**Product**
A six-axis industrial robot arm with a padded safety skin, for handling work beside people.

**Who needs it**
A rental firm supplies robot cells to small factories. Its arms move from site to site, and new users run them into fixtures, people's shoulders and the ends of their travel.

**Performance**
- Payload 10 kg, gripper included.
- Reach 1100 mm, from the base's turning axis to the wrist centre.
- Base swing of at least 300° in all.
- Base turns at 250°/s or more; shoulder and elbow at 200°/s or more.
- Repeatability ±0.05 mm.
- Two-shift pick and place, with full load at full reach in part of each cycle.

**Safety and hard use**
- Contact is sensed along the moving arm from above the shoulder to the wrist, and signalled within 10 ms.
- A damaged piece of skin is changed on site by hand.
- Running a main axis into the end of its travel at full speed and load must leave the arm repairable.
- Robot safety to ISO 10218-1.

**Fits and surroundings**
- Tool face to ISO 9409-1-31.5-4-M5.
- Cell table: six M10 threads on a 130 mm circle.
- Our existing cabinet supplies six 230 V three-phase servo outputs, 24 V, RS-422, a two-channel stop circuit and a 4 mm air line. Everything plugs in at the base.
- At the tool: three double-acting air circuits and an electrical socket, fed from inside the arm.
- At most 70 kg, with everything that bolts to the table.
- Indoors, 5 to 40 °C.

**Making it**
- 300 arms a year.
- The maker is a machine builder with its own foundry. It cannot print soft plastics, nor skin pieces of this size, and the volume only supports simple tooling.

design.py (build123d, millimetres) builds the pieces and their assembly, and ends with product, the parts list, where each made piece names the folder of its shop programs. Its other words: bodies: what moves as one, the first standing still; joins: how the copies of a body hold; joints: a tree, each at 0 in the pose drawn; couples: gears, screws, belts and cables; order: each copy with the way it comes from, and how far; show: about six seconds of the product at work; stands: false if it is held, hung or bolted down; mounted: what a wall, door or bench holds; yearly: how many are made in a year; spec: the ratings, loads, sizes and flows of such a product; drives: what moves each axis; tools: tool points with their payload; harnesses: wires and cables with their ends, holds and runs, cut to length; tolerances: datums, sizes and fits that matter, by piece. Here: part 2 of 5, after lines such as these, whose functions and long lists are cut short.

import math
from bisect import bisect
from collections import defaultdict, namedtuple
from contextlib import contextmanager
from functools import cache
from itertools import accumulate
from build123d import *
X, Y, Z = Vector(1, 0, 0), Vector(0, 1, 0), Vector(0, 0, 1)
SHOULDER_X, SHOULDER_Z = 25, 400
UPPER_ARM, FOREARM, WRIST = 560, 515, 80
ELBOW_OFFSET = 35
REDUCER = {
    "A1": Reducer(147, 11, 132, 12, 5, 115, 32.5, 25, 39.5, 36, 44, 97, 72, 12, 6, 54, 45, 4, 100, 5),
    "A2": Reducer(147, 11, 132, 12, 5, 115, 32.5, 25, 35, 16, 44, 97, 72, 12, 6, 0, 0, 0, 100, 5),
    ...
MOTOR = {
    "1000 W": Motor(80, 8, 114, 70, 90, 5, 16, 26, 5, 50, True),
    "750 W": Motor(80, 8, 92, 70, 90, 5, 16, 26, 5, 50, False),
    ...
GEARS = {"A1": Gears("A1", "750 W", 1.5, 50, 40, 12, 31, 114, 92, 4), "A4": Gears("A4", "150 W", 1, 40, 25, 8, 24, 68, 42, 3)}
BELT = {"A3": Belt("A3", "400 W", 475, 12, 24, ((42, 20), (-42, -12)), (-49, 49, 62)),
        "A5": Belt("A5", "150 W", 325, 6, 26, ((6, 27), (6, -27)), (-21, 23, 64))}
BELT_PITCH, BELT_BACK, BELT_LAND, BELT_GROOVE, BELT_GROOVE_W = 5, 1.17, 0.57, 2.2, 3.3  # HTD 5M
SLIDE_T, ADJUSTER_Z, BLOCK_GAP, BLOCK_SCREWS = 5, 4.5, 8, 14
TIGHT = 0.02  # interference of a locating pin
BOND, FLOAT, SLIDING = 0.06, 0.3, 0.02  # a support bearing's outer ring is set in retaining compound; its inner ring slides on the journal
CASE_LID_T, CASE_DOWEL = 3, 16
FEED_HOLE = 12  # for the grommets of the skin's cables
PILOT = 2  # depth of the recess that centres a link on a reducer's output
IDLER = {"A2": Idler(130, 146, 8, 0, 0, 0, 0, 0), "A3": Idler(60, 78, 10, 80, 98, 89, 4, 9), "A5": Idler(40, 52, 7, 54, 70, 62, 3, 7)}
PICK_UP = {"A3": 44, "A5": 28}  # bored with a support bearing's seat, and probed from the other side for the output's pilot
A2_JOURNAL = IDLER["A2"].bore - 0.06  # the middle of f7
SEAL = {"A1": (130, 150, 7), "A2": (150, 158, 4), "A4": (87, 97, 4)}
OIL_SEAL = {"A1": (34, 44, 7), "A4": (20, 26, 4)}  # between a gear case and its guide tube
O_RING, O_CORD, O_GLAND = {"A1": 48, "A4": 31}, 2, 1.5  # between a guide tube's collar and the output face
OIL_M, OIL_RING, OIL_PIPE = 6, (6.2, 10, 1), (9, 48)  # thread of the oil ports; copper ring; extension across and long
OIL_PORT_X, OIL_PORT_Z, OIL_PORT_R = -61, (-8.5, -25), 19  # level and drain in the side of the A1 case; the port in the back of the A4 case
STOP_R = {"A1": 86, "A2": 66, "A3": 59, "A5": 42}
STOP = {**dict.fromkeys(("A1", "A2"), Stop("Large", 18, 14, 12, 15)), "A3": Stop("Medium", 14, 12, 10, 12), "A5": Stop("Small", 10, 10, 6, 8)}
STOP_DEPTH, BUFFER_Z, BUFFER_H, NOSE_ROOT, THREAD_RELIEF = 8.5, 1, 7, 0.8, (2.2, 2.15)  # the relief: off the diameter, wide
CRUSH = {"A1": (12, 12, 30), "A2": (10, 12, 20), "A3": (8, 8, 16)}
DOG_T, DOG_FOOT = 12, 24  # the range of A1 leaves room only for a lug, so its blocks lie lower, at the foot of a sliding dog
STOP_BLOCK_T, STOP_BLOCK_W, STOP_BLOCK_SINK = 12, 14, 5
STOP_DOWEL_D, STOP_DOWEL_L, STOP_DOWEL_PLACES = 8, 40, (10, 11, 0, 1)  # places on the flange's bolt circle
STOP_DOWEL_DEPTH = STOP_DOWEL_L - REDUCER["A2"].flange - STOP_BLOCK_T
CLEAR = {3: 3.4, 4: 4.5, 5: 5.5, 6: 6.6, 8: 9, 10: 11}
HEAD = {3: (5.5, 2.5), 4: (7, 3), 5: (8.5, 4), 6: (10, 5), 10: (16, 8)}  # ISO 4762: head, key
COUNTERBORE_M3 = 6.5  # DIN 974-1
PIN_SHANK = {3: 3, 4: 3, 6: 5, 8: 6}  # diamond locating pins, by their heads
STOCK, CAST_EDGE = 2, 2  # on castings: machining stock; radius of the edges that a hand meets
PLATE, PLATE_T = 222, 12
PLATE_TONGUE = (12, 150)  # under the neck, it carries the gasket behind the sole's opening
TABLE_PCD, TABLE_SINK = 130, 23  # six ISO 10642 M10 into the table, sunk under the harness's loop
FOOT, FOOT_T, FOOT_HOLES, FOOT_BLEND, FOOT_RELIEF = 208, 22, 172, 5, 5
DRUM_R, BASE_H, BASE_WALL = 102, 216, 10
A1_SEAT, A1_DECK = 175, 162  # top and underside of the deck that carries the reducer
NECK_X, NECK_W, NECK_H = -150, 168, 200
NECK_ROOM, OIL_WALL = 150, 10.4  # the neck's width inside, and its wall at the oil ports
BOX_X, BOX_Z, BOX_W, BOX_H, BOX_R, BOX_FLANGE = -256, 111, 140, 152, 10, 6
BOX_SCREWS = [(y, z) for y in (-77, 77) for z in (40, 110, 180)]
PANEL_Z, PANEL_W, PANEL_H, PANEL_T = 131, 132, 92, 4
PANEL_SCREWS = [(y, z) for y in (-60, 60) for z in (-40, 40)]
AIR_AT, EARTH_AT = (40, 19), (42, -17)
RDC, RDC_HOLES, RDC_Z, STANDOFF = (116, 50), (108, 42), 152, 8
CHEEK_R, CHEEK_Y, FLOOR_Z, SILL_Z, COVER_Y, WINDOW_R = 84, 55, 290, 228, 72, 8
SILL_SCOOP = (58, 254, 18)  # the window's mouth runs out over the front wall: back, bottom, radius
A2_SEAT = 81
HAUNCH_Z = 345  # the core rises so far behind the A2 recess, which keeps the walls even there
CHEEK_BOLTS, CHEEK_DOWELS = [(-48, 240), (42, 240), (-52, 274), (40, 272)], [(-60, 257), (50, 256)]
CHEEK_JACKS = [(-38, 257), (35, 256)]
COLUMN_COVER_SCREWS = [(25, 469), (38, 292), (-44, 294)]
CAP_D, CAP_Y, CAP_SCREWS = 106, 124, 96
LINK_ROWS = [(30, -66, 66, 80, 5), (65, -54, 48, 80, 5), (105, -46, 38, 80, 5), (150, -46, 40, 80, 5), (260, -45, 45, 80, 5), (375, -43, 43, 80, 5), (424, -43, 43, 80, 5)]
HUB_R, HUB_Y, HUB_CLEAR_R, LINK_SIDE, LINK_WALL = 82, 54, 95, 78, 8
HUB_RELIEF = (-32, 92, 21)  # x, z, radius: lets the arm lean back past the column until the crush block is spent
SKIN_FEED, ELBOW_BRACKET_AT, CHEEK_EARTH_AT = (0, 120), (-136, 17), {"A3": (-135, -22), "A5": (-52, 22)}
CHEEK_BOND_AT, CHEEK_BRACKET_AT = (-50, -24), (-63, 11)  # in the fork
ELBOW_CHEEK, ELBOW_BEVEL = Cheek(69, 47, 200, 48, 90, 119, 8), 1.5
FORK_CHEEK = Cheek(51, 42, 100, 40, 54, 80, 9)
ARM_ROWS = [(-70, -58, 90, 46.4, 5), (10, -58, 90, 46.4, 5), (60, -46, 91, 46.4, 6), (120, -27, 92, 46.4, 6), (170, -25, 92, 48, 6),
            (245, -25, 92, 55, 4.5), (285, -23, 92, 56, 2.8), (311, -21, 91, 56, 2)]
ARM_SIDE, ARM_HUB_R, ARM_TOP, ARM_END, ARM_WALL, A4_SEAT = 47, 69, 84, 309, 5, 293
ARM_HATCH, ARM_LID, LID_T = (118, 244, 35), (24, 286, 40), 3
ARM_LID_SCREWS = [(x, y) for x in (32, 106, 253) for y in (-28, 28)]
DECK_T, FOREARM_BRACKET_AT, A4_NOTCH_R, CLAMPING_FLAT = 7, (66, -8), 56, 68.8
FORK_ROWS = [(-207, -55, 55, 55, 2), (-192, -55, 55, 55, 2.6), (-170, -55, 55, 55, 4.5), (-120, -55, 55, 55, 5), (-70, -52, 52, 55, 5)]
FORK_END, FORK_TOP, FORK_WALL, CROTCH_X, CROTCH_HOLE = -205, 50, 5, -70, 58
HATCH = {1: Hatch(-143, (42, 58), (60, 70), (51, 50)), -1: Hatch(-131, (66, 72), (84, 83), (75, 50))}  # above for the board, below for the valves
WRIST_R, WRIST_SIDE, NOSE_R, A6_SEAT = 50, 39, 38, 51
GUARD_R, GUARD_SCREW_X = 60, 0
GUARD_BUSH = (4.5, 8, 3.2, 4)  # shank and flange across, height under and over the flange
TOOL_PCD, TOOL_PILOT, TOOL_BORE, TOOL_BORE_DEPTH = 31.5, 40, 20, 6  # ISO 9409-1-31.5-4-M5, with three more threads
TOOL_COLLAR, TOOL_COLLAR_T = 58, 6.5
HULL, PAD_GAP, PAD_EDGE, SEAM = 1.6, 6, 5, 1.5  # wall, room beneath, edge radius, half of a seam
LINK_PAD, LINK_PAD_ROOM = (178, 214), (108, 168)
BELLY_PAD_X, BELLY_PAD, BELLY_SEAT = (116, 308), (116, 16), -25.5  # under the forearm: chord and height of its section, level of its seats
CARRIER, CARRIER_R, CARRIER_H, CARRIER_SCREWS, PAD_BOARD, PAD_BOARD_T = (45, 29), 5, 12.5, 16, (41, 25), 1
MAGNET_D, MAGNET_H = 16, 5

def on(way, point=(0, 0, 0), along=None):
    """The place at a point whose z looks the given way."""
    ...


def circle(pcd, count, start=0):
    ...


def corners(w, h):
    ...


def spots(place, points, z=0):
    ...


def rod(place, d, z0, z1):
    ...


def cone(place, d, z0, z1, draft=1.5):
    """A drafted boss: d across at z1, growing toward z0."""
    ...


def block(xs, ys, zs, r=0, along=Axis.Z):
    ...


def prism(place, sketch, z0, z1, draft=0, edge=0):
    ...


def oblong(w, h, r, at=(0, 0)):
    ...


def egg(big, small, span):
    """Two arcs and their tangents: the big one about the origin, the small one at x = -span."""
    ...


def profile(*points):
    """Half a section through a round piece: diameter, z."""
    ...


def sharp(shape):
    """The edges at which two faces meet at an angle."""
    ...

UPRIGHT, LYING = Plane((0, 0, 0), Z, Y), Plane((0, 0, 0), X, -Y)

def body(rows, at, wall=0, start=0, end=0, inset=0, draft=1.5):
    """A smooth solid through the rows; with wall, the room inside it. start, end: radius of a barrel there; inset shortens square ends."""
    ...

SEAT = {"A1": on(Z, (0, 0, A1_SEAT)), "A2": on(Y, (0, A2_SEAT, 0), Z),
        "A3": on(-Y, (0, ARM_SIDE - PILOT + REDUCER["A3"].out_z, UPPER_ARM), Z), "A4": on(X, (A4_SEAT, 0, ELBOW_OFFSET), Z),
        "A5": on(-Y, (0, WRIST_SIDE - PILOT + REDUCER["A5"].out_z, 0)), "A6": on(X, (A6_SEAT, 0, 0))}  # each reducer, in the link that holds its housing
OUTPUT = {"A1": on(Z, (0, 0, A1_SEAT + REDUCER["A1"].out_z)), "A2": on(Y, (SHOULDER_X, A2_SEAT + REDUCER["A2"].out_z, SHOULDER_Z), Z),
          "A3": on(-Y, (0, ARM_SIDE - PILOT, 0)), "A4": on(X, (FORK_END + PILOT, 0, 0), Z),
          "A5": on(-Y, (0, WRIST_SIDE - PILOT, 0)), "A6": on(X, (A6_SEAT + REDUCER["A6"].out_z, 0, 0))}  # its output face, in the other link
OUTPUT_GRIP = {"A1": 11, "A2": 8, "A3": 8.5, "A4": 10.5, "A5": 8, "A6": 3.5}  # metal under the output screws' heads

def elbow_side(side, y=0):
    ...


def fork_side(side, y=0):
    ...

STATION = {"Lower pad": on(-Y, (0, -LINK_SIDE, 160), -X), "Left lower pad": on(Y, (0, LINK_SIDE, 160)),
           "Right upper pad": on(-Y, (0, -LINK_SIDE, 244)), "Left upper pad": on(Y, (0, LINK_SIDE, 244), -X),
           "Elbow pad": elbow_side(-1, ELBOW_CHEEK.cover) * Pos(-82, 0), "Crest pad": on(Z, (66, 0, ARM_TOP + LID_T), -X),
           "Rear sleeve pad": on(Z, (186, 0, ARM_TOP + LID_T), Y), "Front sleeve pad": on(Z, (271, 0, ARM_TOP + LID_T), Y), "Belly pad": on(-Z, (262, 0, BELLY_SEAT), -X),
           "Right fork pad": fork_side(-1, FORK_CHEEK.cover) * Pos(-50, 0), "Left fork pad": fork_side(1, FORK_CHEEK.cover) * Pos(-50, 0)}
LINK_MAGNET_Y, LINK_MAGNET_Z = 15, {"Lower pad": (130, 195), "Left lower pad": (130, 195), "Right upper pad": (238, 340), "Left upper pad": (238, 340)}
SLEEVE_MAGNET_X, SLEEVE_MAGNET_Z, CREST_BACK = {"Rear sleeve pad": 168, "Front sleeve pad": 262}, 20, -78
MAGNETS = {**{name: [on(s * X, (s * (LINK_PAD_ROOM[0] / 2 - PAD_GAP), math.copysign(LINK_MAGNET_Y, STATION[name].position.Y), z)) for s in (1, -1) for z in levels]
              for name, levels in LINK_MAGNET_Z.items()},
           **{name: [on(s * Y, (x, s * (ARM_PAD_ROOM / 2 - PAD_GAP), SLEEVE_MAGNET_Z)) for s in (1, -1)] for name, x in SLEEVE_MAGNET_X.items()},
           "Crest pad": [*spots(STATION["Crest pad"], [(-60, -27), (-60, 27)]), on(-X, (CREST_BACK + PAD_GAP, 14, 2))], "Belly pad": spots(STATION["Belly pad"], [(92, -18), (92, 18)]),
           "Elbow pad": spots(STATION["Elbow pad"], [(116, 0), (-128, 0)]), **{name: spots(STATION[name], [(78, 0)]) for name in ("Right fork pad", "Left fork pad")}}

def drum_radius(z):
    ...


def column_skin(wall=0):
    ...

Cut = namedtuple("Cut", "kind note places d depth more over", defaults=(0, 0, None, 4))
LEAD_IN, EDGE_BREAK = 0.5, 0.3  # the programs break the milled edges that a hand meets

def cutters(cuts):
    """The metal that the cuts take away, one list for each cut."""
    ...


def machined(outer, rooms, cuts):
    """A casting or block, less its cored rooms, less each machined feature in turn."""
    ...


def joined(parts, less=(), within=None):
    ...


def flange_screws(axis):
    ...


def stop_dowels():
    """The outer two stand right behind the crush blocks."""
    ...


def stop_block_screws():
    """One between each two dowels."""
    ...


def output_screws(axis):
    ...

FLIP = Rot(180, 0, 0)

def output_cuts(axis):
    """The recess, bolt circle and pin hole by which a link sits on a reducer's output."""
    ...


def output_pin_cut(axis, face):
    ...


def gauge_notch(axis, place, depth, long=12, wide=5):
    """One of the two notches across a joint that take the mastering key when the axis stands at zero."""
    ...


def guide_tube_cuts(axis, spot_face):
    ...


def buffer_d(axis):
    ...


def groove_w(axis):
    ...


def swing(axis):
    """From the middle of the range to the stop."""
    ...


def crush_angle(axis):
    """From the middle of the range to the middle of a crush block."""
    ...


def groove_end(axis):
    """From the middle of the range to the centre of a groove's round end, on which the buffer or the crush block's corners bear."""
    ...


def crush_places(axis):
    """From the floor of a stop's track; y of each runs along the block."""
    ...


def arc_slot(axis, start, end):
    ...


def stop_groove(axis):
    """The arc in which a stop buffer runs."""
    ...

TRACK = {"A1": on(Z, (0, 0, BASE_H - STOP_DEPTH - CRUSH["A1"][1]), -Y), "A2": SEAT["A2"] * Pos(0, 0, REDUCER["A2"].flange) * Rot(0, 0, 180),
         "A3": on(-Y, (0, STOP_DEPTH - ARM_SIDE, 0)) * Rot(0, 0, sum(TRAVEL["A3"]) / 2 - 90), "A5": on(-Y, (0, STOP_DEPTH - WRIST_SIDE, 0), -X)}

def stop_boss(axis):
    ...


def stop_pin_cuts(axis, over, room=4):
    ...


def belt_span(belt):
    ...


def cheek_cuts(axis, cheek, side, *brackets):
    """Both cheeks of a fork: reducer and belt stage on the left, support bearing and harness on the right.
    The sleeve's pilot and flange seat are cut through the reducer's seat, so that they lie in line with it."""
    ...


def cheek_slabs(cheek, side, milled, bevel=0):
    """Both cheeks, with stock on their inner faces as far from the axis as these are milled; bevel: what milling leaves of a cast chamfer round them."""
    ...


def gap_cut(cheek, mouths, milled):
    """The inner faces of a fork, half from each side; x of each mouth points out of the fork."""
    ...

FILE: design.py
def cheek_rooms(axis, cheek, side):
    r, idler = REDUCER[axis], IDLER[axis]
    floor, out = cheek.inner + idler.wall + STOCK, cheek.face + 25
    return [rod(side(1), r.od + 1 - 2 * STOCK, floor, out), rod(side(1), r.body - 2 * STOCK, cheek.inner - 5, out),
            rod(side(-1), idler.pilot - 2 * STOCK, cheek.inner - 5, out),
            joined([prism(side(-1), egg(cheek.big - 10, cheek.small - 10, cheek.span), floor, out)], [stop_boss(axis)])]


# ================================================================ castings: each gives its outside and its cored rooms
BASE_BACK = on(-X, (NECK_X, 0, 0), -Y)
PANEL = on(-X, (BOX_X, 0, PANEL_Z), -Y)
FOOT_DOWELS = [(92, -62), (-62, 94)]
A1_CASE = SEAT["A1"] * Pos(0, 0, -REDUCER["A1"].depth)
OIL_WAYS = [A1_CASE * on(Y, (OIL_PORT_X, NECK_ROOM / 2 + OIL_WALL, z)) for z in OIL_PORT_Z]  # where the A1 oil ports come out of the base


@cache
def base_casting():
    rear_bolts = spots(Pos(), corners(FOOT_HOLES, FOOT_HOLES)[:2], FOOT_T)
    with BuildPart() as trunk:
        add(prism(Pos(), oblong(150, NECK_W + 7, 8, (NECK_X - 5.5 + 75, 0)), -STOCK, NECK_H, 1, 3))
        add([cone(p * FLIP, 21, -NECK_H, 0, 1) for p in rear_bolts], mode=Mode.SUBTRACT)
        fillet([edge for edge in sharp(trunk.part) if edge.center().Z > FOOT_T + 1], CAST_EDGE)
    with BuildPart() as blend:
        with BuildSketch(Plane.XZ):
            with Locations((DRUM_R - 0.3 + FOOT_BLEND, FOOT_T - 0.1 + FOOT_BLEND)):
                Rectangle(2 * FOOT_BLEND, 2 * FOOT_BLEND, align=Align.MAX)
                Circle(FOOT_BLEND, mode=Mode.SUBTRACT)
        revolve(axis=Axis.Z)
        add(prism(Pos(), oblong(FOOT - 0.4, FOOT - 0.4, 10), -STOCK, FOOT_T + FOOT_BLEND, 1.5), mode=Mode.INTERSECT)
    outer = joined([prism(Pos(), oblong(FOOT, FOOT, 10), -STOCK, FOOT_T, 1.5, 3), cone(Pos(), 2 * drum_radius(BASE_H + STOCK), 1, BASE_H + STOCK, 1), blend.part, trunk.part])
    bore = 2 * (DRUM_R - BASE_WALL) - 2
    neck = joined([block((NECK_X + 10, -20), (-NECK_ROOM / 2, NECK_ROOM / 2), (12, NECK_H - BASE_WALL), 6, None)], [rod(Pos(), 2 * DRUM_R - 6, A1_DECK, 300), *(rod(p, 42, -FOOT_T, NECK_H) for p in rear_bolts)])
    under_the_dog = block((-52, 52), (0, DRUM_R), (TRACK["A1"].position.Z - 5.5, BASE_H))
    room = joined([rod(Pos(), bore, 14, A1_DECK), neck, rod(Pos(), 156, -25, 20), block((-PLATE / 2, 0), (-62, 62), (-25, 20), 10),
                   rod(Pos(), REDUCER["A1"].body - 2 * STOCK, 100, 200), rod(Pos(), 145, A1_SEAT + STOCK, BASE_H + 25),
                   joined([rod(Pos(), bore - 6, A1_SEAT + STOCK, BASE_H - STOP_DEPTH - 5.5)], [under_the_dog]), block((NECK_X - 30, -100), (-64, 64), (38, 116), 8, Axis.X)])
    return outer, [room]


def base_cuts():
    r, top, sole = REDUCER["A1"], on(Z, (0, 0, BASE_H)), on(-Z)
    return [Cut("face", "sole", [sole]),
            Cut("pocket", "relief between the feet", [Rot(0, 0, a) * sole for a in (0, 90, 270)], 12, FOOT_RELIEF, oblong(30, 104, 7, (FOOT / 2 + 5, 0))),
            Cut("drill", "foot bolts", spots(sole, corners(FOOT_HOLES, FOOT_HOLES)), 11, FOOT_T + 1), Cut("ream", "foot dowels", [on(-Z, (*p, 0)) for p in FOOT_DOWELS], 8, FOOT_T + 1),
            Cut("face", "top", [top]), Cut("bore", "reducer flange room", [top], r.od + 1.5, BASE_H - A1_SEAT), Cut("seat", "seal seat", [top], SEAL["A1"][1], SEAL["A1"][2] + 1),
            Cut("seat", "A1 reducer seat", [SEAT["A1"]], r.body, 14), Cut("tap", "A1 reducer screws", spots(SEAT["A1"], flange_screws("A1")), r.m, 13, "through"),
            Cut("groove", "A1 stop groove", [top], 2 * STOP_R["A1"], STOP_DEPTH, groove_w("A1")),
            Cut("pocket", "pocket of the stop dog", [TRACK["A1"] * Pos(0, 0, CRUSH["A1"][1])], 14, CRUSH["A1"][1], arc_slot("A1", groove_end("A1"), 360 - groove_end("A1")), 0.1),
            gauge_notch("A1", top * Pos(-DRUM_R, 0), 8, wide=10),
            Cut("pocket", "box face, half from each end", [sole, on(Z, (0, 0, NECK_H))], 20, NECK_H / 2 + 0.5, oblong(22, FOOT, 10.5, (NECK_X - 11, 0)))]


def base_back_cuts():
    return [Cut("tap", "box screws", spots(BASE_BACK, BOX_SCREWS), 4, 8), Cut("tap", "resolver board", spots(BASE_BACK * Pos(0, RDC_Z), corners(*RDC_HOLES)), 3, 10, "through"),
            Cut("tap", "earth screw", [EARTH["base"], OUTSIDE_EARTH], 4, 10, "through"), Cut("drill", "oil ways", OIL_WAYS, FEED_HOLE, OIL_WALL + 1)]


def make_base():
    return machined(*base_casting(), base_cuts() + base_back_cuts())


@cache
def connector_box_casting():
    def tub(wall, x0, x1):
        with BuildPart() as hood:
            with BuildSketch(Plane.XZ):
                Polygon((x0, BOX_Z - BOX_H / 2 + wall), (x0, BOX_Z + BOX_H / 2 - wall), (x1, PANEL_Z + PANEL_H / 2 + 3 - wall), (x1, PANEL_Z - PANEL_H / 2 - 3 + wall), align=None)
            extrude(amount=BOX_W, both=True)
            with BuildSketch():
                Polygon((x0, wall - BOX_W / 2), (x0, BOX_W / 2 - wall), (x1, PANEL_W / 2 + 1.5 - wall), (x1, wall - PANEL_W / 2 - 1.5), align=None)
            extrude(amount=NECK_H, mode=Mode.INTERSECT)
            fillet([edge for edge in hood.edges() if x1 + 1 < edge.center().X < x0 - 1], BOX_R - wall)
        return hood.part
    with BuildPart() as outer:
        add(prism(BASE_BACK, oblong(NECK_W, 166, 6, (0, BOX_Z)), -STOCK, BOX_FLANGE, 2))
        add(tub(0, NECK_X, BOX_X - STOCK))
        fillet([edge for edge in outer.edges() if abs(edge.center().X - NECK_X + BOX_FLANGE) < 0.01], CAST_EDGE)
    with BuildPart() as room:
        add(tub(5, NECK_X + STOCK + 1, BOX_X + 7))
        fillet(room.edges().group_by(Axis.X)[0], CAST_EDGE)
    mouth = prism(BASE_BACK * FLIP, oblong(BOX_W, BOX_H, BOX_R, (0, -BOX_Z)), STOCK, 25, 3)
    return outer.part, [room.part, prism(PANEL, oblong(108, 70, 6), -9, 20, 2), mouth]


def connector_box_cuts():
    return [Cut("face", "flange", [BASE_BACK * FLIP]), Cut("drill", "flange screws", [p * FLIP for p in spots(BASE_BACK, BOX_SCREWS)], CLEAR[4], BOX_FLANGE + 1),
            Cut("face", "panel face", [PANEL]), Cut("tap", "panel screws", spots(PANEL, PANEL_SCREWS), 4, 7, "through")]


def make_connector_box():
    return machined(*connector_box_casting(), connector_box_cuts())


SHOULDER = on(Y, (SHOULDER_X, 0, SHOULDER_Z), Z)


def idle_side(y):
    return on(-Y, (0, -y, 0))


# One earth lead runs from screw to screw, in this order
EARTH = {"panel": PANEL * Pos(*EARTH_AT) * FLIP, "base": BASE_BACK * Pos(20, 122), "column": idle_side(COVER_Y) * Pos(30, 322),
         "link arm": elbow_side(-1, ELBOW_CHEEK.inner + IDLER["A3"].wall + STOCK) * Pos(*CHEEK_EARTH_AT["A3"]), "arm": on(Z, (126, -24, -15)),
         "fork": fork_side(-1, FORK_CHEEK.inner + IDLER["A5"].wall + STOCK) * Pos(*CHEEK_EARTH_AT["A5"])}
# A lead of its own bonds the wrist, and comes off with it
WRIST_BOND = {"cheek": fork_side(-1, FORK_CHEEK.inner + IDLER["A5"].wall + STOCK) * Pos(*CHEEK_BOND_AT), "wrist": on(X, (9 - WRIST_R, 0, 0))}
OUTSIDE_EARTH = BASE_BACK * Pos(40, 20)  # for the cell's bonding lead


def sill_scoop(wall=0):
    x, z, r = SILL_SCOOP
    return block((x - wall, 135 + r), (2 - CHEEK_Y - wall, CHEEK_Y - 2 + wall), (z - wall, FLOOR_Z + r + 2), r + wall, None)


def column_window(wall=0):
    """The room for the link arm and the bearing cheek."""
    return joined([block((-125, 135), (-145, CHEEK_Y + wall), (FLOOR_Z - wall, 505), WINDOW_R + wall, Axis.X), block((-125, 135), (-145, -CHEEK_Y - STOCK), (SILL_Z, 505)), sill_scoop(wall)])


@cache
def column_casting():
    foot, web = OUTPUT["A1"].position.Z, OUTPUT["A2"].position.Y
    hub_stock = rod(SHOULDER, 2 * HUB_CLEAR_R, CHEEK_Y - STOCK, CHEEK_Y + 1)
    with BuildPart() as outer:
        add(column_skin())
        add(rod(Pos(), SEAL["A1"][0] + 2 * STOCK, foot - PILOT - STOCK, SILL_Z))
        add(joined([column_window()], [stop_boss("A1"), hub_stock]), mode=Mode.SUBTRACT)
        fillet([edge for edge in sharp(outer.part) if edge.center().Y > -CHEEK_Y and edge.center().Z > SILL_Z and hub_stock.distance_to(edge.center()) > 1], CAST_EDGE)
    haunch = joined([block((-150, -10), (CHEEK_Y + 8, 150), (FLOOR_Z, HAUNCH_Z))], [rod(SHOULDER, 165, 0, 160)])
    hollow = joined([column_skin(8)], [sill_scoop(8)], joined([block((-150, 150), (-39, 150), (SILL_Z, FLOOR_Z - 8)), block((-150, 150), (CHEEK_Y + 8, 150), (SILL_Z, 317)), haunch]))
    recess = joined([rod(SHOULDER, 149, CHEEK_Y + 8, web), rod(SHOULDER, 146, 40, web)], [rod(SHOULDER, 106, web - PILOT - STOCK, 150)])
    ways = [rod(Pos(), 86, foot + OUTPUT_GRIP["A1"] + 1.5, 300), rod(Pos(), 46, 175, 230), block((-26, 26), (-70, -20), (234, 281), 8, Axis.Y)]
    return outer.part, [hollow, recess, *ways]


def column_cuts():
    sole, inner, cap = OUTPUT["A1"] * FLIP * Pos(0, 0, PILOT), SHOULDER * Pos(0, 0, CHEEK_Y) * FLIP, SHOULDER * Pos(0, 0, CAP_Y)
    return [Cut("face", "A1 boss", [sole]), Cut("spigot", "A1 seal land", [sole], SEAL["A1"][0], BASE_H + 1 - sole.position.Z, 210), *output_cuts("A1"),
            *guide_tube_cuts("A1", 85),
            Cut("pocket", "cheek joint, each side of the stop pin", spots(idle_side(CHEEK_Y), circle(132, 2)), 20, 0, oblong(108, 90, 11, (0, SILL_Z + 45))),
            Cut("pocket", "cheek joint, over the stop pin", [idle_side(CHEEK_Y)], 20, 0, oblong(70, 70, 11, (0, SILL_Z + 55))),
            Cut("tap", "cheek bolts", spots(idle_side(CHEEK_Y), CHEEK_BOLTS), 6, 16, "through"),
            *(Cut("ream", "cheek pin", spots(idle_side(CHEEK_Y), [at]), d, 10) for at, d in zip(CHEEK_DOWELS, (6, PIN_SHANK[6]))),
            Cut("bore", "inner face of the cheek", [inner], 2 * HUB_CLEAR_R + 2, 0), Cut("seat", "A2 seal seat", [inner], SEAL["A2"][1], SEAL["A2"][2] + 1),
            Cut("bore", "reducer way", [inner], SEAL["A2"][0] + 2, A2_SEAT + REDUCER["A2"].flange + 1 - CHEEK_Y, over=0.1),
            Cut("bore", "A2 pilot rim", [OUTPUT["A2"] * FLIP * Pos(0, 0, PILOT)], 110, 0), *output_cuts("A2")[::2],
            Cut("bore", "cap seat", [cap], CAP_D + 1, 0, over=9), Cut("bore", "A2 screw heads", [cap], 86, CAP_Y - OUTPUT["A2"].position.Y - OUTPUT_GRIP["A2"]),
            Cut("bore", "way to the motor shaft's screw", [cap], 46, 24),
            Cut("drill", "A2 output screws", spots(OUTPUT["A2"], output_screws("A2"), OUTPUT_GRIP["A2"]), CLEAR[6], OUTPUT_GRIP["A2"] + 1),
            Cut("tap", "cap screws", spots(cap, circle(CAP_SCREWS, 2, 90)), 4, 8), *stop_pin_cuts("A2", 16), *stop_pin_cuts("A1", 6, 7),
            gauge_notch("A1", on(-Z, (-DRUM_R, 0, BASE_H + 1)), 32, wide=10)]


def make_column():
    return machined(*column_casting(), column_cuts())


@cache
def bearing_cheek_casting():
    journal = SHOULDER * FLIP
    plate = joined([column_skin()], within=prism(idle_side(0), oblong(300, 300, 1, (0, SILL_Z + 150.3)), CHEEK_Y - STOCK - 1, COVER_Y + STOCK, 1))
    outer = joined([plate, cone(SHOULDER, IDLER["A2"].bore + 2 * STOCK, -CHEEK_Y, -HUB_Y + IDLER["A2"].width + STOCK)])
    return outer, [rod(journal, 118, 25, 95), block((-26, 26), (-95, -35), (SILL_Z - 14, 304), 10, Axis.Y)]


def bearing_cheek_cuts():
    end = SHOULDER * Pos(0, 0, -HUB_Y + IDLER["A2"].width)
    return [Cut("face", "cover face", [idle_side(COVER_Y)]), Cut("drill", "bolts", spots(idle_side(COVER_Y), CHEEK_BOLTS), CLEAR[6], 21),
            Cut("tap", "cover screws", spots(idle_side(COVER_Y), COLUMN_COVER_SCREWS), 4, 9), Cut("tap", "earth screw", [EARTH["column"]], 4, 9),
            Cut("tap", "jacking threads", spots(idle_side(COVER_Y), CHEEK_JACKS), 5, COVER_Y - CHEEK_Y + STOCK + 1, "through"),
            Cut("face", "journal end", [end]), Cut("spigot", "bearing journal", [end], A2_JOURNAL, IDLER["A2"].width, 150),
            Cut("spigot", "joint face", [SHOULDER * Pos(0, 0, -HUB_Y)], IDLER["A2"].bore + 6, CHEEK_Y - HUB_Y, 430), Cut("seat", "harness way", [end], 122, 27),
            Cut("ream", "dowels", [p * FLIP for p in spots(idle_side(CHEEK_Y), CHEEK_DOWELS)], 6, 9),
            gauge_notch("A2", on(Y, (SHOULDER_X - CHEEK_R, -CHEEK_Y, SHOULDER_Z)), 8)]


def make_bearing_cheek():
    return machined(*bearing_cheek_casting(), bearing_cheek_cuts())


ELBOW_GAP = UPPER_ARM - LINK_ROWS[-1][0] - 1  # from the elbow to the bottom of its fork


def link_magnet_bosses():
    return [on(s, s * (LINK_PAD_ROOM[0] / 2 - PAD_GAP) + z * Z) for s in (X, -X) for z in sorted({z for levels in LINK_MAGNET_Z.values() for z in levels})]


@cache
def link_arm_casting():
    sides, c, motor_x = (on(Y), on(-Y)), ELBOW_CHEEK, -belt_span(BELT["A3"])
    reliefs = [(s * Pos(x, -s.z_axis.direction.Y * z), r) for s in sides for x, z, r in ((0, 0, HUB_CLEAR_R), HUB_RELIEF)]
    neck = joined([body(LINK_ROWS, UPRIGHT, end=43)], [cone(place * FLIP, 2 * (r - STOCK) - 2, -100, -HUB_Y - STOCK + 0.5) for place, r in reliefs])
    shoulders = [rod(place, 2 * (r + LINK_WALL), HUB_Y - 11, 100) for place, r in reliefs]
    outer = joined([neck, *(cone(s, 2 * HUB_R - 2, 0, HUB_Y + STOCK, 1.2) for s in sides), cone(on(Y), SEAL["A2"][0] + 2 * STOCK, 0, A2_SEAT + STOCK, 1.2),
                    *cheek_slabs(c, elbow_side, ELBOW_GAP - 11, ELBOW_BEVEL), *(prism(on(s, boss.position), oblong(2 * MAGNET_D, MAGNET_D + 4, 3, (math.copysign(MAGNET_D - STOCK, -boss.position.X), 0)), 0, LINK_MAGNET_Y + 10, 1.2)
                                                                for boss in link_magnet_bosses() for s in (Y, -Y))])
    hollow = joined([body(LINK_ROWS, UPRIGHT, LINK_WALL, end=43)], shoulders)
    pocket = joined([prism(elbow_side(1), egg(c.big - 10, c.small - 10, c.span), c.inner + 8, c.face - 8)], [rod(elbow_side(1), 2 * c.big - 6, 0, 100)])
    return outer, [hollow, rod(on(Y), 138, -80, 46), rod(on(Y), 2 * (HUB_R - LINK_WALL), -40, 45), rod(on(Y), REDUCER["A2"].body - 2 * STOCK, 0, A2_SEAT + 25), pocket,
                   prism(elbow_side(1), oblong(68, 63, 4, (motor_x, 0)), c.inner + 9, c.face + 25), *cheek_rooms("A3", c, elbow_side)]


def link_arm_cuts():
    r, idle = REDUCER["A2"], on(-Y, (0, -HUB_Y, 0))
    carriers = [p for name in ("Lower pad", "Right upper pad") for p in spots(STATION[name], circle(CARRIER_SCREWS, 2))]
    return [*cheek_cuts("A3", ELBOW_CHEEK, elbow_side, ELBOW_BRACKET_AT), Cut("face", "A2 reducer face", [SEAT["A2"]], more=oblong(280, 200, 1)),
            Cut("spigot", "A2 seal land", [SEAT["A2"]], SEAL["A2"][0], A2_SEAT - HUB_Y, 2 * HUB_CLEAR_R), Cut("seat", "A2 reducer seat", [SEAT["A2"]], r.body, 36),
            Cut("tap", "A2 reducer and stop block screws", spots(SEAT["A2"], flange_screws("A2") + stop_block_screws()), r.m, 14),
            Cut("ream", "A2 stop dowels", spots(SEAT["A2"], stop_dowels()), STOP_DOWEL_D - TIGHT, STOP_DOWEL_DEPTH + 2, STOP_DOWEL_D + 2 * LEAD_IN),
            Cut("bore", "idle hub face", [idle], 2 * HUB_CLEAR_R, 0, over=30), Cut("seat", "A2 bearing seat", [idle], IDLER["A2"].od + BOND, IDLER["A2"].width + FLOAT),
            *(cut for turn in (Pos(), Rot(0, 0, 180)) for cut in (Cut("face", "carrier flat", [turn * on(-Y, (0, -LINK_SIDE, 190))], more=oblong(200, 220, 1)),
                                                                  Cut("tap", "carrier screws", [turn * p for p in carriers], 3, 7, "through"))),
            *(Cut("bore", "relief for the column", [on(s, s * HUB_Y + Vector(HUB_RELIEF[0], 0, HUB_RELIEF[1]))], 2 * HUB_RELIEF[2], 0, over=30) for s in (Y, -Y)),
            Cut("bore", "skin feed", spots(on(-Y, (0, -LINK_SIDE, 0)), [SKIN_FEED]), FEED_HOLE, 9),
            gap_cut(ELBOW_CHEEK, [on(s, s * (ELBOW_CHEEK.big + 2) + UPPER_ARM * Z, Z) for s in (X, -X)], ELBOW_GAP),
            *(Cut("pocket", "magnet seats", [boss], 20, 0, oblong(2 * LINK_MAGNET_Y + 44, MAGNET_D + 6, 10.5)) for boss in link_magnet_bosses()),
            Cut("tap", "magnet screws", [seat for name in LINK_MAGNET_Z for seat in MAGNETS[name]], 3, 6),
            gauge_notch("A2", idle * Pos(-CHEEK_R, 0), 8), gauge_notch("A3", on(X, (ELBOW_CHEEK.big + 1, ELBOW_CHEEK.inner, UPPER_ARM)), 5, 24)]


def make_link_arm():
    return machined(*link_arm_casting(), link_arm_cuts())


BELLY_SEATS = [(STATION["Belly pad"].position.X, 34, CARRIER[1]), (MAGNETS["Belly pad"][0].position.X, 20, 56)]  # x, long, wide

@cache
def arm_casting():
    belly_seats = [prism(on(s, (x, 0, BELLY_SEAT + 3 - STOCK)), oblong(long, 6, 1), 0, wide / 2, 1.2) for s in (Y, -Y) for x, long, wide in BELLY_SEATS]
    clamping_pads = [prism(on(s, (0, 0, ARM_TOP - 9)), oblong(30, 24, 3), 0, ARM_SIDE - 2, 1.2) for s in (Y, -Y)]
    hub = [joined([cone(on(s), 2 * ARM_HUB_R, 0, ARM_SIDE + STOCK, 1.2)], within=prism(on(s), oblong(200, 2 * CLAMPING_FLAT, 3), 0, 60, 1.2)) for s in (Y, -Y)]
    outer = joined([body(ARM_ROWS, LYING, start=74), *hub, *clamping_pads, *belly_seats,
                    *(cone(seat, MAGNET_D + 2, -12, STOCK) for name in SLEEVE_MAGNET_X for seat in MAGNETS[name]), cone(MAGNETS["Crest pad"][-1], MAGNET_D + 2, -8, 0)])
    web = ARM_SIDE - PILOT - OUTPUT_GRIP["A3"] - STOCK
    hollow = joined([body(ARM_ROWS, LYING, ARM_WALL, start=74), rod(on(Y), 2 * (ARM_HUB_R - ARM_WALL) - 1, -36, ARM_SIDE - 7)], [rod(on(Y), 88, web, 60), rod(on(-Y), 2 * ARM_HUB_R + 2, 34, 60), rod(EARTH["arm"], 12, -15, 0)],
                    block((-100, A4_SEAT - 11), (-60, 60), (-80, ARM_TOP - DECK_T)))
    x0, x1, half = ARM_HATCH
    return outer, [hollow, block((x0, x1), (-half, half), (60, 115), 5), rod(on(-Y), 68, 0, 75), rod(on(Y), PICK_UP["A3"] - 2 * STOCK, 0, 75),
                   rod(on(-Y), IDLER["A3"].od - 2 * STOCK, ARM_SIDE - IDLER["A3"].width + STOCK, 75), rod(SEAT["A4"], REDUCER["A4"].body - 2 * STOCK, -20, 10), rod(SEAT["A4"], 92, STOCK, 42)]


def arm_cuts():
    r, idle, nose, deck = REDUCER["A4"], on(-Y, (0, -ARM_SIDE, 0)), on(X, (ARM_END, 0, ELBOW_OFFSET)), on(Z, (0, 0, ARM_TOP))
    return [*(Cut("face", "elbow side", [on(s, s * ARM_SIDE)], more=oblong(260, 260, 1)) for s in (-Y, Y)),
            Cut("seat", "A3 bearing seat", [idle], IDLER["A3"].od + BOND, IDLER["A3"].width + FLOAT), Cut("bore", "bearing shoulder", [idle], 72, 14),
            Cut("line", "pick-up bore", [OUTPUT["A3"] * Pos(0, 0, OUTPUT_GRIP["A3"])], PICK_UP["A3"], OUTPUT_GRIP["A3"] + PILOT + STOCK + 1),
            Cut("back", "A3 screw heads", [OUTPUT["A3"] * FLIP], 70, OUTPUT_GRIP["A3"], PICK_UP["A3"], 3), stop_groove("A3"), *output_cuts("A3"),
            Cut("face", "lid face", [deck], more=oblong(440, 220, 1, (ARM_LID[1] + 1 - 220, 0))), Cut("tap", "lid screws", spots(deck, ARM_LID_SCREWS), 4, 7, "through"),
            Cut("drill", "room for the carriers' screws", spots(deck, [p for p in lid_carrier_screws() if not ARM_HATCH[0] < p[0] < ARM_HATCH[1]]), CLEAR[4], 3.5),
            Cut("face", "nose", [nose]), Cut("bore", "reducer flange room", [nose], r.od + 1, ARM_END - A4_SEAT), Cut("seat", "seal seat", [nose], *SEAL["A4"][1:]),
            Cut("seat", "A4 reducer seat", [SEAT["A4"]], r.body, 12), Cut("tap", "A4 reducer screws", spots(SEAT["A4"], flange_screws("A4")), r.m, 11, "through"),
            *(cut for name in SLEEVE_MAGNET_X for cut in (Cut("bore", "magnet seat", MAGNETS[name], MAGNET_D + 4, 0), Cut("tap", "magnet screw", MAGNETS[name], 3, 6))),
            *(Cut("pocket", "seat for the belly pad", [on(s, (x, s.Y * wide / 2, BELLY_SEAT - 11)) for s in (Y, -Y)], 20, wide / 2 + 1, oblong(long + 22, 22, 10.5))
              for x, long, wide in BELLY_SEATS),
            Cut("drill", "bracket screws", forearm_bracket_screws(ARM_TOP), CLEAR[3], DECK_T + 1), Cut("spot", "screw heads", forearm_bracket_screws(ARM_TOP), 6, DECK_T / 2),
            gauge_notch("A3", on(Y, (ELBOW_CHEEK.big, ARM_SIDE, 0)), 2.5), gauge_notch("A4", on(Z, (ARM_END, 0, ELBOW_OFFSET + A4_NOTCH_R)), 4, 16)]


def arm_jig_cuts():
    return [Cut("tap", "magnet screw", MAGNETS["Crest pad"][-1:], 3, 9, "through"), Cut("tap", "earth screw", [EARTH["arm"] * Pos(0, 0, -13) * FLIP], 4, 13, "through"),
            Cut("tap", "belly pad's screws", spots(STATION["Belly pad"], circle(CARRIER_SCREWS, 2)) + MAGNETS["Belly pad"], 3, 7, "through")]


def forearm_bracket_screws(z):
    x, y = FOREARM_BRACKET_AT
    return spots(Pos(), [(x, y - u) for u in BRACKET["Forearm bracket"].screws], z)


def make_arm():
    return machined(*arm_casting(), arm_cuts() + arm_jig_cuts())


def fork_hatch(side, z=0):
    return on(Z * side, (HATCH[side].x, 0, side * (FORK_TOP + z)))


@cache
def fork_casting():
    c, motor_x = FORK_CHEEK, -belt_span(BELT["A5"])
    outer = joined([body(FORK_ROWS, LYING), rod(on(X), SEAL["A4"][0] + 2 * STOCK, FORK_END - 5 - STOCK, FORK_END + 5), *cheek_slabs(c, fork_side, -CROTCH_X - 12)])
    rims = [prism(fork_hatch(s), oblong(hatch.lid[0] + 4 + 2 * FORK_WALL, 130, 1), -7, 10) for s, hatch in HATCH.items()]
    hub = rod(on(X), REDUCER["A4"].body + 2, FORK_END, FORK_END + PILOT + OUTPUT_GRIP["A4"] + 1.5)
    hollow = joined([body(FORK_ROWS, LYING, FORK_WALL + 1)], [*rims, hub], block((FORK_END + 8, CROTCH_X - FORK_WALL), (-60, 60), (-60, 60)))
    window = joined([prism(fork_side(-1), egg(c.big - 10, c.small - 10, c.span), 30, 70)], within=block((-200, CROTCH_X - FORK_WALL), (-80, 0), (-60, 60)))
    return outer, [hollow, *(prism(fork_hatch(s), oblong(*hatch.opening, 4), -20, 28) for s, hatch in HATCH.items()), rod(on(X), CROTCH_HOLE, -100, -60), rod(on(X), TUBE["A4"].lip - 2 * STOCK, -235, -170),
                   prism(fork_side(1), oblong(45, 42, 3, (motor_x - 0.5, 0)), 30, 79), window, *cheek_rooms("A5", c, fork_side)]


def fork_cuts():
    tail = on(-X, (FORK_END - 5, 0, 0))
    return [*cheek_cuts("A5", FORK_CHEEK, fork_side, CHEEK_BOND_AT, CHEEK_BRACKET_AT),
            *(cut for s in (1, -1) for cut in (Cut("face", "lid face", [fork_hatch(s)], more=oblong(HATCH[s].lid[0] + 4, 220, 1)),
                                               Cut("tap", "lid screws", spots(fork_hatch(s), corners(*HATCH[s].screws)), 4, 7, "through"))),
            Cut("face", "tail", [tail]), Cut("spigot", "A4 seal land", [tail], SEAL["A4"][0], 5, 130), Cut("bore", "reducer relief", [tail], REDUCER["A4"].body + 2, 5), *output_cuts("A4"),
            *guide_tube_cuts("A4", 57), gap_cut(FORK_CHEEK, [on(s, s * (FORK_CHEEK.big + 2)) for s in (Z, -Z)], -CROTCH_X - 1),
            gauge_notch("A4", on(Z, (FORK_END + 3, 0, A4_NOTCH_R)), 4), gauge_notch("A5", on(Z, (0, FORK_CHEEK.inner, FORK_CHEEK.big), Y), 4)]


def make_fork():
    return machined(*fork_casting(), fork_cuts())


@cache
def wrist_body_casting():
    outer = joined([*(cone(on(s), 2 * WRIST_R - 1, 0, WRIST_SIDE + STOCK, 1.2) for s in (Y, -Y)), rod(on(X), 2 * NOSE_R, 0, A6_SEAT + STOCK)])
    return outer, [joined([rod(on(Y), 86, -27, 27)], [prism(WRIST_BOND["wrist"], oblong(24, 12, 5, (-5, 0)), -5, 0)]), rod(on(X), REDUCER["A6"].body - 2 * STOCK, 0, 78), rod(on(-Y), 44, 0, 65)]


def wrist_body_cuts():
    r, idle = REDUCER["A6"], on(-Y, (0, -WRIST_SIDE, 0))
    guard = on(Z, (GUARD_SCREW_X, 0, WRIST_R - 1))
    return [*(Cut("face", "side", [on(s, s * WRIST_SIDE)]) for s in (-Y, Y)), Cut("seat", "A5 bearing seat", [idle], IDLER["A5"].od + BOND, IDLER["A5"].width + FLOAT),
            Cut("bore", "A5 screw heads", [idle], 48, 2 * WRIST_SIDE - PILOT - OUTPUT_GRIP["A5"]), stop_groove("A5"), *output_cuts("A5"),
            Cut("line", "pick-up bore", [OUTPUT["A5"] * Pos(0, 0, OUTPUT_GRIP["A5"])], PICK_UP["A5"], OUTPUT_GRIP["A5"] + PILOT + STOCK + 1),
            Cut("face", "nose", [SEAT["A6"]]), Cut("seat", "A6 reducer seat", [SEAT["A6"]], r.body, 32),
            Cut("tap", "A6 reducer screws", spots(SEAT["A6"], flange_screws("A6")), r.m, 7), gauge_notch("A5", on(Z, (0, WRIST_SIDE, FORK_CHEEK.big), Y), 4),
            *(cut for p in (guard, FLIP * guard) for cut in (Cut("bore", "guard seat", [p], GUARD_BUSH[1] + 4, 0), Cut("tap", "guard screw", [p], 3, 6, "through")))]


def wrist_body_jig_cuts():
    return [Cut("tap", "earth screw", [WRIST_BOND["wrist"] * Pos(0, 0, -10) * FLIP], 4, 10, "through")]


def make_wrist_body():
    return machined(*wrist_body_casting(), wrist_body_cuts() + wrist_body_jig_cuts())


# ================================================================ milled pieces
def adapter_plate_cuts():
    top = on(Z)
    return [Cut("tap", "foot bolts", spots(top, corners(FOOT_HOLES, FOOT_HOLES)), 10, PLATE_T, "through"),
            *(Cut("ream", "foot pin", spots(top, [at]), d, PLATE_T + 1) for at, d in zip(FOOT_DOWELS, (8, PIN_SHANK[8]))),
            Cut("drill", "table screws", spots(top, circle(TABLE_PCD, 6, 30)), CLEAR[10], PLATE_T + 1, TABLE_SINK)]


def adapter_plate_outline():
    long, wide = PLATE_TONGUE
    with BuildSketch() as outline:
        RectangleRounded(PLATE, PLATE, 2)
        with Locations((-PLATE / 2, 0)):
            Rectangle(2 * long, wide)
        fillet(outline.vertices().filter_by_position(Axis.Y, -wide / 2, wide / 2), 5)
    return outline.sketch


def make_adapter_plate():
    with BuildPart() as plate:
        extrude(adapter_plate_outline(), amount=-PLATE_T)
        chamfer(plate.edges().filter_by(Plane.XY), EDGE_BREAK)
    return machined(plate.part, [], adapter_plate_cuts())


def gear_centres(g):
    return g.module * (g.wheel + g.pinion) / 2


def case_screws(axis):
    """All round, but for the place of the pinion."""
    return circle(REDUCER[axis].back_pcd, 6, 180)[1:]


def case_dowels(axis):
    return circle(REDUCER[axis].back_pcd, 2, 90)


def lid_screws(g):
    """Round the pinion, where the reducer does not press on the lid."""
    flanks = [(-7, s * (g.neck_w / 2 - 5)) for s in (1, -1)] * (g.axis == "A1")
    return [(x - gear_centres(g), y) for x, y in circle(MOTOR[g.motor].pcd, 4, 45)[1:3] + flanks]


def oil_ports(g):
    """A1 is filled upright, through the lower port until oil shows at the upper one; A4 takes 10 ml with the forearm pointing down, and drains with it up."""
    return [on(Y, (OIL_PORT_X, g.neck_w / 2, z)) for z in OIL_PORT_Z] if g.axis == "A1" else [on(-Z, (OIL_PORT_R, 0, -g.case_h))]


def gear_case_outline(g):
    with BuildSketch() as outline:
        Circle(g.case_w / 2)
        add(oblong(MOTOR[g.motor].frame + 30, g.neck_w, 3, (15 - gear_centres(g), 0)))
        fillet([v for v in outline.vertices() if abs(Vector(v).length - g.case_w / 2) < 0.01 and v.X < 0], 8)
    return outline.sketch


def wheel_room(g):
    return g.module * (g.wheel + 2) + 3


def gear_case_cuts(g):
    r, m, top, under = REDUCER[g.axis], MOTOR[g.motor], on(Z, (0, 0, -CASE_LID_T)), on(-Z, (0, 0, -g.case_h))
    motor, high, wheel = Pos(-gear_centres(g), 0), g.case_h - CASE_LID_T, r.low - r.depth - PILOT + g.width - CASE_LID_T
    return [Cut("face", "lid face", [top]), Cut("outline", "outline", [top], 14, high + 0.5, gear_case_outline(g)),
            Cut("bore", "wheel room", [top], wheel_room(g), wheel + 1), Cut("bore", "room for the wheel's screws", [top], wheel_room(g) - 7, wheel + r.in_m + 1.5),
            Cut("bore", "guide tube way", [top], r.bore + 1, high + 1), Cut("seat", "motor pilot", [top * motor], m.pilot, high + 1),
            Cut("drill", "case screws", spots(top, case_screws(g.axis)), CLEAR[r.back_m], high + 1), Cut("ream", "dowels", spots(top, case_dowels(g.axis)), 3, CASE_DOWEL / 2 + 1.5 - CASE_LID_T),
            Cut("tap", "lid screws", spots(top, lid_screws(g)), g.lid_m, 2 * g.lid_m + 0.5),
            Cut("face", "motor face", [under]), Cut("tap", "motor screws", spots(under * motor, circle(m.pcd, 4, 45)), m.m, m.flange + 3),  # blind, and clear of the oil
            Cut("seat", "oil seal seat", [under], OIL_SEAL[g.axis][1], OIL_SEAL[g.axis][2]), Cut("tap", "oil ports", oil_ports(g), OIL_M, 12, "through")]


def gear_case_block(g):
    box = gear_case_outline(g).bounding_box()
    return block((round(box.min.X) - 2, round(box.max.X) + 2), (round(box.min.Y) - 2, round(box.max.Y) + 2), (-g.case_h - 8, 1 - CASE_LID_T))


def make_gear_case(axis):
    return machined(gear_case_block(GEARS[axis]), [], gear_case_cuts(GEARS[axis]))


def stop_block_outline():
    """Lies on the A2 reducer's flange, between the two crush blocks."""
    r, half = STOP_R["A2"], 180 - crush_angle("A2")
    with BuildSketch() as outline:
        with BuildLine():
            inner, outer = (CenterArc((0, 0), r + s * STOP_BLOCK_W / 2, -half, 2 * half, mode=Mode.PRIVATE) for s in (-1, 1))
            add([inner, outer])
            Line(inner @ 0, outer @ 0)
            Line(inner @ 1, outer @ 1)
        make_face()
        with Locations(*[Rot(0, 0, 180) * place for place in crush_places("A2")]):
            Rectangle(2 * STOP_BLOCK_W, CRUSH["A2"][2], mode=Mode.SUBTRACT)
        fillet(outline.vertices(), 1)
    return outline.sketch


def stop_block_cuts():
    top = on(Z, (0, 0, STOP_BLOCK_T))
    screws = spots(top, stop_block_screws())
    return [Cut("drill", "screws", screws, CLEAR[5], STOP_BLOCK_T + 1), Cut("spot", "screw heads", screws, 9, STOP_BLOCK_SINK),
            Cut("ream", "dowels", spots(top, stop_dowels()), STOP_DOWEL_D + SLIP, STOP_BLOCK_T + 2)]


def make_stop_block():
    return machined(prism(Pos(), stop_block_outline(), 0, STOP_BLOCK_T), [], stop_block_cuts())


def make_crush_block(axis):
    with BuildPart() as crush:
        across, high, long = CRUSH[axis]
        Box(across, long, high, align=(Align.CENTER, Align.CENTER, Align.MIN))
    return crush.part


def stop_dog():
    """Its lug stands in the way of the A1 buffer, and its foot between the crush blocks."""
    across, high, long = CRUSH["A1"]
    lug = 2 * STOP_R["A1"] * math.sin(math.radians(swing("A1"))) - buffer_d("A1")
    foot = 2 * (crush_places("A1")[0] * Pos(-across / 2, long / 2)).position.Y
    with BuildSketch() as outline:
        Rectangle(round(foot - 0.1, 1), high, align=(Align.CENTER, Align.MIN))
        Rectangle(round(lug, 1), high + STOP_DEPTH, align=(Align.CENTER, Align.MIN))
        fillet(outline.vertices(), 1)
    return Flat(outline.sketch, DOG_T, [])


TENSION_BLOCK = (6, 20, 10)


def tension_block_cuts():
    thick, _, high = TENSION_BLOCK
    return [Cut("drill", "screws", spots(on(Z, (0, 0, high)), circle(BLOCK_SCREWS, 2, 90)), CLEAR[3], high + 1),
            Cut("tap", "adjuster", [on(X, (thick / 2, 0, ADJUSTER_Z))], 4, thick, "through")]


def make_tension_block():
    thick, wide, high = TENSION_BLOCK
    return machined(block((-thick / 2, thick / 2), (-wide / 2, wide / 2), (0, high)), [], tension_block_cuts())


# ================================================================ turned pieces: outside and bore from the low end up, as diameter and z
Turned = namedtuple("Turned", "outside bore cuts", defaults=((), ()))
Tube = namedtuple("Tube", "d bore length collar lip tight")
TUBE = {"A1": Tube(34, 30, 92, 54, 50, 0.07), "A4": Tube(20, 17, 72, 37, 34, 0.06)}
SLIP = 0.03  # comes off a pilot that slides into its seat


def turned(shape):
    low, high = shape.outside[0][1], shape.outside[-1][1]
    with BuildPart() as piece:
        revolve(profile(*shape.outside, *(shape.bore[::-1] or [(0, high), (0, low)])), Axis.Z)
        for taken in cutters(shape.cuts):
            add(taken, mode=Mode.SUBTRACT)
    return piece.part


def collar_h(axis):
    return OUTPUT_GRIP[axis] - 3


def guide_tube(axis):
    """Lines the spinning bore of a hollow reducer, and is the ground land of the oil seal. Its collar is pressed home in the link, and squeezes an O-ring on the output face, z = 0."""
    t, high, ring = TUBE[axis], collar_h(axis), O_RING[axis]
    return Turned([(t.d - 1, -t.length), (t.d, 1.5 - t.length), (t.d, 0.2), (ring, 0.2), (ring, O_GLAND), (t.collar - 0.4, O_GLAND), (t.collar + t.tight, O_GLAND + 0.5), (t.collar + t.tight, high)],
                  [(t.bore + 0.6, -t.length), (t.bore, 1 - t.length), (t.bore, high - 6), (t.bore + 7, high)])


ADAPTER_T = {"A2": 8.5, "A6": 6}


def motor_adapter(axis, motor):
    """Between a reducer's back (z = 0) and its coaxial motor."""
    r, m, t = REDUCER[axis], MOTOR[motor], ADAPTER_T[axis]
    back, spigot = on(-Z, (0, 0, -t)), m.pilot + 8 - SLIP
    return Turned([(r.body - 1, -t), (r.body - 1, 0), (spigot, 0), (spigot, 1), (spigot - 1, 1.5)], [(m.pilot + 1, -t), (m.pilot, 0.5 - t), (m.pilot, 1.5)],
                  [Cut("drill", "reducer screws", spots(back, circle(r.back_pcd, 4)), CLEAR[r.back_m], t + 1),
                   Cut("spot", "screw heads", spots(back, circle(r.back_pcd, 4)), HEAD[r.back_m][0] + 0.5, r.back_m + 0.5),
                   Cut("tap", "motor screws", spots(back, circle(m.pcd, 4, 45)), m.m, t, "through")])


def bearing_sleeve(axis):
    """Hollow trunnion: flange on z = 0, pilot in the cheek, journal in the support bearing."""
    i = IDLER[axis]
    end = -i.wall - 1 - i.width
    return Turned([(i.bore - 1, end), (i.bore - SLIDING, end + 0.5), (i.bore - SLIDING, -i.wall - 1), (i.bore + 4, -i.wall - 1), (i.bore + 4, 1 - i.wall), (i.pilot - 1, 1 - i.wall),
                   (i.pilot - SLIP, 1.5 - i.wall), (i.pilot - SLIP, 0), (i.flange, 0), (i.flange, 4)],
                  [(i.bore - 4, end), (i.bore - 6, end + 1), (i.bore - 6, -3), (i.bore + 6, 4)],
                  [Cut("drill", "screws", spots(on(Z, (0, 0, 4)), circle(i.pcd, 4, 45)), CLEAR[i.m], 5),
                   Cut("tap", "jacking threads", spots(on(Z, (0, 0, 4)), circle(i.pcd, 2, 90)), i.m, 4, "through")])


ZERO_MARK = 22.5  # between two screws


def zero_mark(place):
    return Cut("pocket", "A6 zero mark", [place], 1.5, 0.5, oblong(12, 1.8, 0.8))


def tool_flange():
    """Its floor shuts the reducer's bore; its own screws lie outside the tool's face."""
    r = REDUCER["A6"]
    face = WRIST - A6_SEAT - r.out_z
    top, holes, screws = on(Z, (0, 0, face)), circle(TOOL_PCD, 8), spots(Pos(), output_screws("A6"), TOOL_COLLAR_T)
    return Turned([(TOOL_COLLAR, -PILOT), (TOOL_COLLAR, TOOL_COLLAR_T - 1), (TOOL_COLLAR - 2, TOOL_COLLAR_T), (TOOL_PILOT, TOOL_COLLAR_T), (TOOL_PILOT, face - 0.4), (TOOL_PILOT - 0.8, face)],
                  cuts=[Cut("seat", "output pilot", [on(-Z, (0, 0, -PILOT))], r.out_d, PILOT), Cut("seat", "tool recess", [top], TOOL_BORE, TOOL_BORE_DEPTH),
                        Cut("drill", "output screws", screws, CLEAR[3], TOOL_COLLAR_T + 1), Cut("spot", "screw heads", screws, COUNTERBORE_M3, TOOL_COLLAR_T - OUTPUT_GRIP["A6"]),
                        Cut("tap", "tool threads", spots(top, holes[1:]), 5, face, "through"), Cut("ream", "tool pin", spots(top, holes[:1]), 5, face + 1),
                        output_pin_cut("A6", Pos()), zero_mark(Rot(0, 0, -ZERO_MARK) * Pos(TOOL_COLLAR / 2, 0, TOOL_COLLAR_T))])


def wrist_cap():
    r, top = REDUCER["A6"], on(Z, (0, 0, 9.5))
    return Turned([(2 * NOSE_R, 0), (2 * NOSE_R, 8), (2 * NOSE_R - 3, 9.5)], [(r.out_d + 1, 0), (r.out_d + 1, 9.5)],
                  [Cut("drill", "screws", spots(top, flange_screws("A6")), CLEAR[3], 10.5), Cut("spot", "screw heads", spots(top, flange_screws("A6")), 6, 2.5),
                   zero_mark(top * Rot(0, 0, -ZERO_MARK) * Pos(NOSE_R - 4, 0))])


def stop_pin(axis):
    s = STOP[axis]
    back = -s.thread - 3
    return Turned([(s.m + 3, back), (s.m + 3, -s.thread), (s.m, -s.thread), (s.m, -1), (s.m - 2, 0), (s.nose, 0), (s.nose, BUFFER_Z + BUFFER_H), (s.nose - 1, STOP_DEPTH)],
                  cuts=[Cut("pocket", "driver slot", [on(-Z, (0, 0, back))], 1.5, 1.5, oblong(s.m + 9, 1.8, 0.8))])


def make_stop_pin(axis):
    s, (off, wide) = STOP[axis], THREAD_RELIEF
    with BuildPart() as pin:
        add(turned(stop_pin(axis)))
        fillet(pin.edges().filter_by(GeomType.CIRCLE).filter_by_position(Axis.Z, -0.1, 0.1).sort_by(SortBy.RADIUS)[0], NOSE_ROOT)
        revolve(profile((s.m - off, -s.thread), (s.m + 1, -s.thread), (s.m + 1, wide - s.thread), (s.m - off, wide - s.thread)), Axis.Z, mode=Mode.SUBTRACT)
    return pin.part


def input_holes(axis, z, depth):
    r = REDUCER[axis]
    return [Cut("drill", "input screws", spots(on(-Z, (0, 0, z)), circle(r.in_pcd, 6)), CLEAR[r.in_m], depth)]


def wheel_blank(axis):
    """z = 0 on the reducer's input end."""
    g, r = GEARS[axis], REDUCER[axis]
    tip, low = g.module * (g.wheel + 2), PILOT - g.width
    return Turned([(tip, low), (tip, PILOT)], [(r.bore, low), (r.bore, 0), (r.in_d, 0), (r.in_d, PILOT - 0.4), (r.in_d + 0.8, PILOT)], input_holes(axis, low, 1 - low))


def pinion_blank(axis):
    """z = 0 on the motor's face."""
    g = GEARS[axis]
    m = MOTOR[g.motor]
    tip, teeth, hub = g.module * (g.pinion + 2), m.shaft_l - g.width, m.shaft_l - g.width - 8
    return Turned([(m.shaft + 12, hub), (m.shaft + 12, teeth), (tip, teeth), (tip, m.shaft_l)], [(m.shaft + 1, hub), (m.shaft, hub + 0.5), (m.shaft, m.shaft_l)],
                  [Cut("tap", "set screw", [on(Y, (0, m.shaft / 2 + 6, hub + 4))], 4, 6.5, "through")])


BACKLASH, PRESSURE_ANGLE = 0.05, 20


def gear_outline(module, teeth):
    pitch = module * teeth / 2
    base, root, tip = pitch * math.cos(math.radians(PRESSURE_ANGLE)), pitch - 1.25 * module, pitch + module
    involute = lambda r: math.tan(a := math.acos(min(base / r, 1))) - a
    half = lambda r: (math.pi * module / 2 - BACKLASH) / (2 * pitch) + involute(pitch) - involute(r)
    at = lambda r, a: (r * math.cos(a), r * math.sin(a))
    foot = max(base, root + 0.1)
    with BuildSketch() as outline:
        with BuildLine():
            for k in range(teeth):
                a, b = 2 * math.pi * k / teeth, 2 * math.pi * (k + 1) / teeth
                for s in (-1, 1):
                    Line(at(root, a + s * half(root)), at(foot, a + s * half(foot)))
                    ThreePointArc(*[at(r, a + s * half(r)) for r in (foot, pitch, tip)])
                Line(at(tip, a - half(tip)), at(tip, a + half(tip)))
                Line(at(root, a + half(root)), at(root, b - half(root)))
        make_face()
    return outline.sketch


def keyway(m, z0, z1, play=0.2):
    return block((0, m.shaft / 2 + 0.4 * m.key + play), (-m.key / 2, m.key / 2), (z0, z1))


def make_wheel(axis):
    g = GEARS[axis]
    with BuildPart() as wheel:
        add(turned(wheel_blank(axis)))
        extrude(gear_outline(g.module, g.wheel), amount=30, both=True, mode=Mode.INTERSECT)
    return wheel.part


def make_pinion(axis):
    g = GEARS[axis]
    with BuildPart() as pinion:
        add(turned(pinion_blank(axis)))
        extrude(gear_outline(g.module, g.pinion), amount=30, both=True, mode=Mode.INTERSECT)
        add(keyway(MOTOR[g.motor], 0, 30), mode=Mode.SUBTRACT)
    return pinion.part


def pulley_d(belt):
    return round(belt.teeth * BELT_PITCH / math.pi - 2 * BELT_LAND, 2)


def pulley_grooves(belt, place):
    groove = oblong(8, BELT_GROOVE_W, BELT_GROOVE_W / 2 - 0.05, (pulley_d(belt) / 2 - BELT_GROOVE + 4, 0))
    return Cut("pocket", "belt grooves", [place * Rot(0, 0, 360 * k / belt.teeth) for k in range(belt.teeth)], 3, belt.width + 2, groove, 0)
